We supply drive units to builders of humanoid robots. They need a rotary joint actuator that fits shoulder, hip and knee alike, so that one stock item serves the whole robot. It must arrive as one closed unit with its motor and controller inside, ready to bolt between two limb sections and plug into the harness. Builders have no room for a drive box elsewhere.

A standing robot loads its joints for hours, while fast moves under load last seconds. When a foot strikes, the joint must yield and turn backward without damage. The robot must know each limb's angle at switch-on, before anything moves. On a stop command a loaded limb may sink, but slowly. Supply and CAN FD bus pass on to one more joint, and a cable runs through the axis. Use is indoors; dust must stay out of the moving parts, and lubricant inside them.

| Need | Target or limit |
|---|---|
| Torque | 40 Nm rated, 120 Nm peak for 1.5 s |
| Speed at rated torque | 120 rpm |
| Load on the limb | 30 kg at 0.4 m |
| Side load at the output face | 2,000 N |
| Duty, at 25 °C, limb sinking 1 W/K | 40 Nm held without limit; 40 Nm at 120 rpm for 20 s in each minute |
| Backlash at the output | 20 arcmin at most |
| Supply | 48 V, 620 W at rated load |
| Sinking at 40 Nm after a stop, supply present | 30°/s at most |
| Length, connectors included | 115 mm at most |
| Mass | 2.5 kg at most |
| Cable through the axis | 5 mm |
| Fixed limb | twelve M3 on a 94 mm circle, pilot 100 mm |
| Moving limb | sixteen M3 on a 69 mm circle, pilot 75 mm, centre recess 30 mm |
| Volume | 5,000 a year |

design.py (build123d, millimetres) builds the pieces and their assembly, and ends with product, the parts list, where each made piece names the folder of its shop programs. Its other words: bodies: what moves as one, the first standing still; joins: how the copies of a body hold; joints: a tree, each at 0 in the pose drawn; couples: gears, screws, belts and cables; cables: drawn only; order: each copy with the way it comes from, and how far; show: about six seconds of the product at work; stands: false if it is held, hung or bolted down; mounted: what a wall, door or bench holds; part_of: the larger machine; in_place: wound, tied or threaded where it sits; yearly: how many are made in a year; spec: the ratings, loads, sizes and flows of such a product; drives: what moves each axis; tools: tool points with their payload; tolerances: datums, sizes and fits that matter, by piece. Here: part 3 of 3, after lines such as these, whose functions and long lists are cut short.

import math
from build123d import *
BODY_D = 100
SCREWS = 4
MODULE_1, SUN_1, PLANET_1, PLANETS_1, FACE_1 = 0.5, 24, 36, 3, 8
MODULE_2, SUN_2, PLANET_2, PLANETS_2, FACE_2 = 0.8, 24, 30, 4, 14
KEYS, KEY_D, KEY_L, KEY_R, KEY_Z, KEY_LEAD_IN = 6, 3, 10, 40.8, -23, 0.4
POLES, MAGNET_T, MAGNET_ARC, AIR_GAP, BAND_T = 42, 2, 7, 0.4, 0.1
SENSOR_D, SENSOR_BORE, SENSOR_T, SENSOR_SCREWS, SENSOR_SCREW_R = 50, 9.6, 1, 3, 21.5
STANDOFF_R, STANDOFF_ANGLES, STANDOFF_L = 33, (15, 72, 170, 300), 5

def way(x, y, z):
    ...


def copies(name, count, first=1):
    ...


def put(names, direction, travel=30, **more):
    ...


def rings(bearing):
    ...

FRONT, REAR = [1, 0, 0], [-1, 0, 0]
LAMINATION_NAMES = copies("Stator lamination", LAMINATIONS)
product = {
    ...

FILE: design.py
    # Supply rails
    #   48 V from the robot's battery: the inlet (30 A, 60 A peak) carries this joint's 13 A rated and 30 A briefly, and as much again for one more joint at the outlet (15 A, 30 A peak).
    #   A 30 A fuse behind the inlet feeds the bridge and the gate driver. Over 58 V the bridge shorts the winding instead of feeding back; a 5 kW suppressor takes the spike.
    #   5 V, 0.3 A, from the controller's step-down converter: both encoders; 3.3 V, 0.2 A, from its regulator: processor, transceiver and stop gates.
    # Motor: the controller's six-transistor bridge, 12 A rms rated and 40 A rms (57 A crest) peak, by three screwed posts to the phase ring. Each shunt has its own sense pair.
    # Encoders: an SPI of their own, by the sensor plug. Thermistor: an analogue input, by the phase ring and the thermistor plug. Both plugs mate as the controller goes down, so there is no loose lead.
    # Stop: two channels come in at the bus sockets with CAN. Each cuts the high transistors through a gate of its own and is read back, and the processor latches it until it is reset.
    #   The low transistors then short the winding, so that a rated load sinks at about 25 degrees a second. There is no holding brake and no fan.
    "cables": [],
    "order": [
        {"put": ["Motor housing-1"]},
        {"group": "stator", "steps": [
            {"put": [LAMINATION_NAMES[0]]}, *[put(name, FRONT, 10) for name in LAMINATION_NAMES[1:]],
            put("End insulator-1", REAR, 10), put("End insulator-2", FRONT, 10), {"put": ["Stator winding-1"], "in_place": "wound"},
            {"group": "phase ring", "steps": [{"put": ["Phase ring-1"]}, put([*copies("Phase post", 3), "Thermistor plug"], REAR, 10), put("Thermistor", FRONT, 10)]},
            put("@phase ring", REAR, 10), {"put": ["Potting-1"], "in_place": "poured"}]},
        put("@stator", FRONT, 45),
        {"group": "rotor", "steps": [
            {"put": ["Rotor shaft-1"]}, put("Rotor yoke", FRONT, 15), put("First sun", FRONT), put("Magnet comb", FRONT),
            put(copies("Rotor magnet", POLES), FRONT), {"put": ["Rotor band-1"], "in_place": "wound"},
            put(rings("Front rotor bearing"), FRONT), put(rings("Rear rotor bearing"), REAR, 10), put("Rotor encoder ring", REAR, 10)]},
        put("@rotor", FRONT, 50),
        put("Wave spring", FRONT, 35),
        {"group": "gear housing", "steps": [
            {"put": ["Gear housing-1"]}, put("Input seal", FRONT, 50), put(copies("First ring dowel", KEYS), FRONT, 50), put("First ring gear", FRONT, 45),
            put("Retaining ring", FRONT, 35), put(copies("Ring gear dowel", KEYS), FRONT), put("Second ring gear", FRONT), put("Outer shim", FRONT, 10),
            put("Housing dowel", FRONT), put("Housing O-ring", REAR, 35)]},
        put("@gear housing", FRONT, 40),
        {"group": "first stage", "steps": [
            {"put": ["First carrier plate-1"]}, put("Second sun", FRONT, 10), put(copies("First planet pin", PLANETS_1), REAR, 10),
            put(copies("First thrust washer", PLANETS_1), REAR, 20), put(copies("First needle cage", PLANETS_1), REAR, 20),
            put(copies("First planet", PLANETS_1), REAR, 20), put(copies("First thrust washer", PLANETS_1, PLANETS_1 + 1), REAR, 10),
            put("First side plate", REAR, 10), put(copies("First carrier screw", PLANETS_1), REAR, 15)]},
        {"group": "output carrier", "steps": [
            {"put": ["Output carrier-1"]}, put(rings("Sun bearing"), FRONT, 10), put(copies("Second planet pin", PLANETS_2), REAR, 35),
            put(copies("Second thrust washer", PLANETS_2), REAR), put(copies("Second needle cage", PLANETS_2), REAR),
            put(copies("Second planet", PLANETS_2), REAR), put(copies("Second thrust washer", PLANETS_2, PLANETS_2 + 1), REAR, 10),
            put("Output side plate", REAR, 10), put("Inner shim", FRONT, 15), put(rings("Output bearing"), FRONT, 15)]},
        {"group": "fixed ring", "steps": [{"put": ["Fixed ring-1"]}, put("Output seal", FRONT, 10)]},
        {"group": "output", "steps": [
            {"put": ["Output hub-1"]}, put(copies("Flange dowel", 2), FRONT, 10), put("@fixed ring", REAR, 20),
            put("Fixed ring O-ring", REAR, 15), put("@output carrier", REAR, 15), put(copies("Carrier screw", PLANETS_2), REAR, 35),
            put("@first stage", REAR, 35), put("Circlip", FRONT, 25)]},
        put("@output", FRONT, 50),
        put(copies("Housing screw", SCREWS), FRONT, 45),
        {"group": "centre tube", "steps": [{"put": ["Tube head-1"]}, put("Centre tube", REAR, 10), put("Tube head O-ring", FRONT, 20)]},
        put("@centre tube", FRONT, 100),
        put("Output flange", FRONT, 10),
        put(copies("Flange screw", SCREWS), FRONT, 20),
        put("Tube seal", REAR, 25),
        put(rings("Tube bearing"), REAR, 25),
        {"group": "sensor board", "steps": [
            {"put": ["Sensor board-1"]}, put("Rotor encoder chip", FRONT, 5), put(["Output encoder chip", "Sensor plug"], REAR, 5)]},
        put("@sensor board", REAR, 20),
        put(copies("Sensor screw", SENSOR_SCREWS), REAR, 20),
        {"group": "encoder hub", "steps": [{"put": ["Encoder hub-1"]}, put("Output encoder ring", FRONT, 10)]},
        put("@encoder hub", REAR, 20),
        put("Clamp screw", way(0, 1, 0), 50),
        put(copies("Standoff", len(STANDOFF_ANGLES)), REAR, 20),
        put(copies("Cover dowel", 2), REAR, 15),
        {"group": "controller", "steps": [
            {"put": ["Controller board-1"]}, put([*copies("Power transistor", 6), *copies("Bus socket", 2), "Power inlet", "Power outlet"], REAR, 15),
            put(["Thermistor socket", "Sensor socket"], FRONT, 10)]},
        put("@controller", REAR, 20),
        put(copies("Controller screw", len(STANDOFF_ANGLES)), REAR, 20),
        put(copies("Phase screw", 3), REAR, 20),
        {"group": "cover", "steps": [{"put": ["Rear cover-1"]}, put("Grommet", REAR, 10),
                                     put(["Thermal pad", "Inlet gasket", "Outlet gasket", "Bus gasket"], FRONT, 15)]},
        put("@cover", REAR, 25),
        put(copies("Cover screw", SCREWS), REAR, 25),
    ],
    "show": [{"move": {"output": 90}, "seconds": 1.5}, {"move": {"output": -90}, "seconds": 2}, {"move": {"output": 360}, "seconds": 2.5}],
    "spec": {"grams": 2000, "volts": 48, "watts": 620, "size": [None, BODY_D, BODY_D],
             "mates": [["Fixed ring-1", "PCD 94"], ["Output flange-1", "PCD 69"]],
             "loads": [{"joint": "output", "newton_metres": 120}, {"on": "Output flange-1", "newtons": 2000, "way": [0, 0, -1]}]},
}
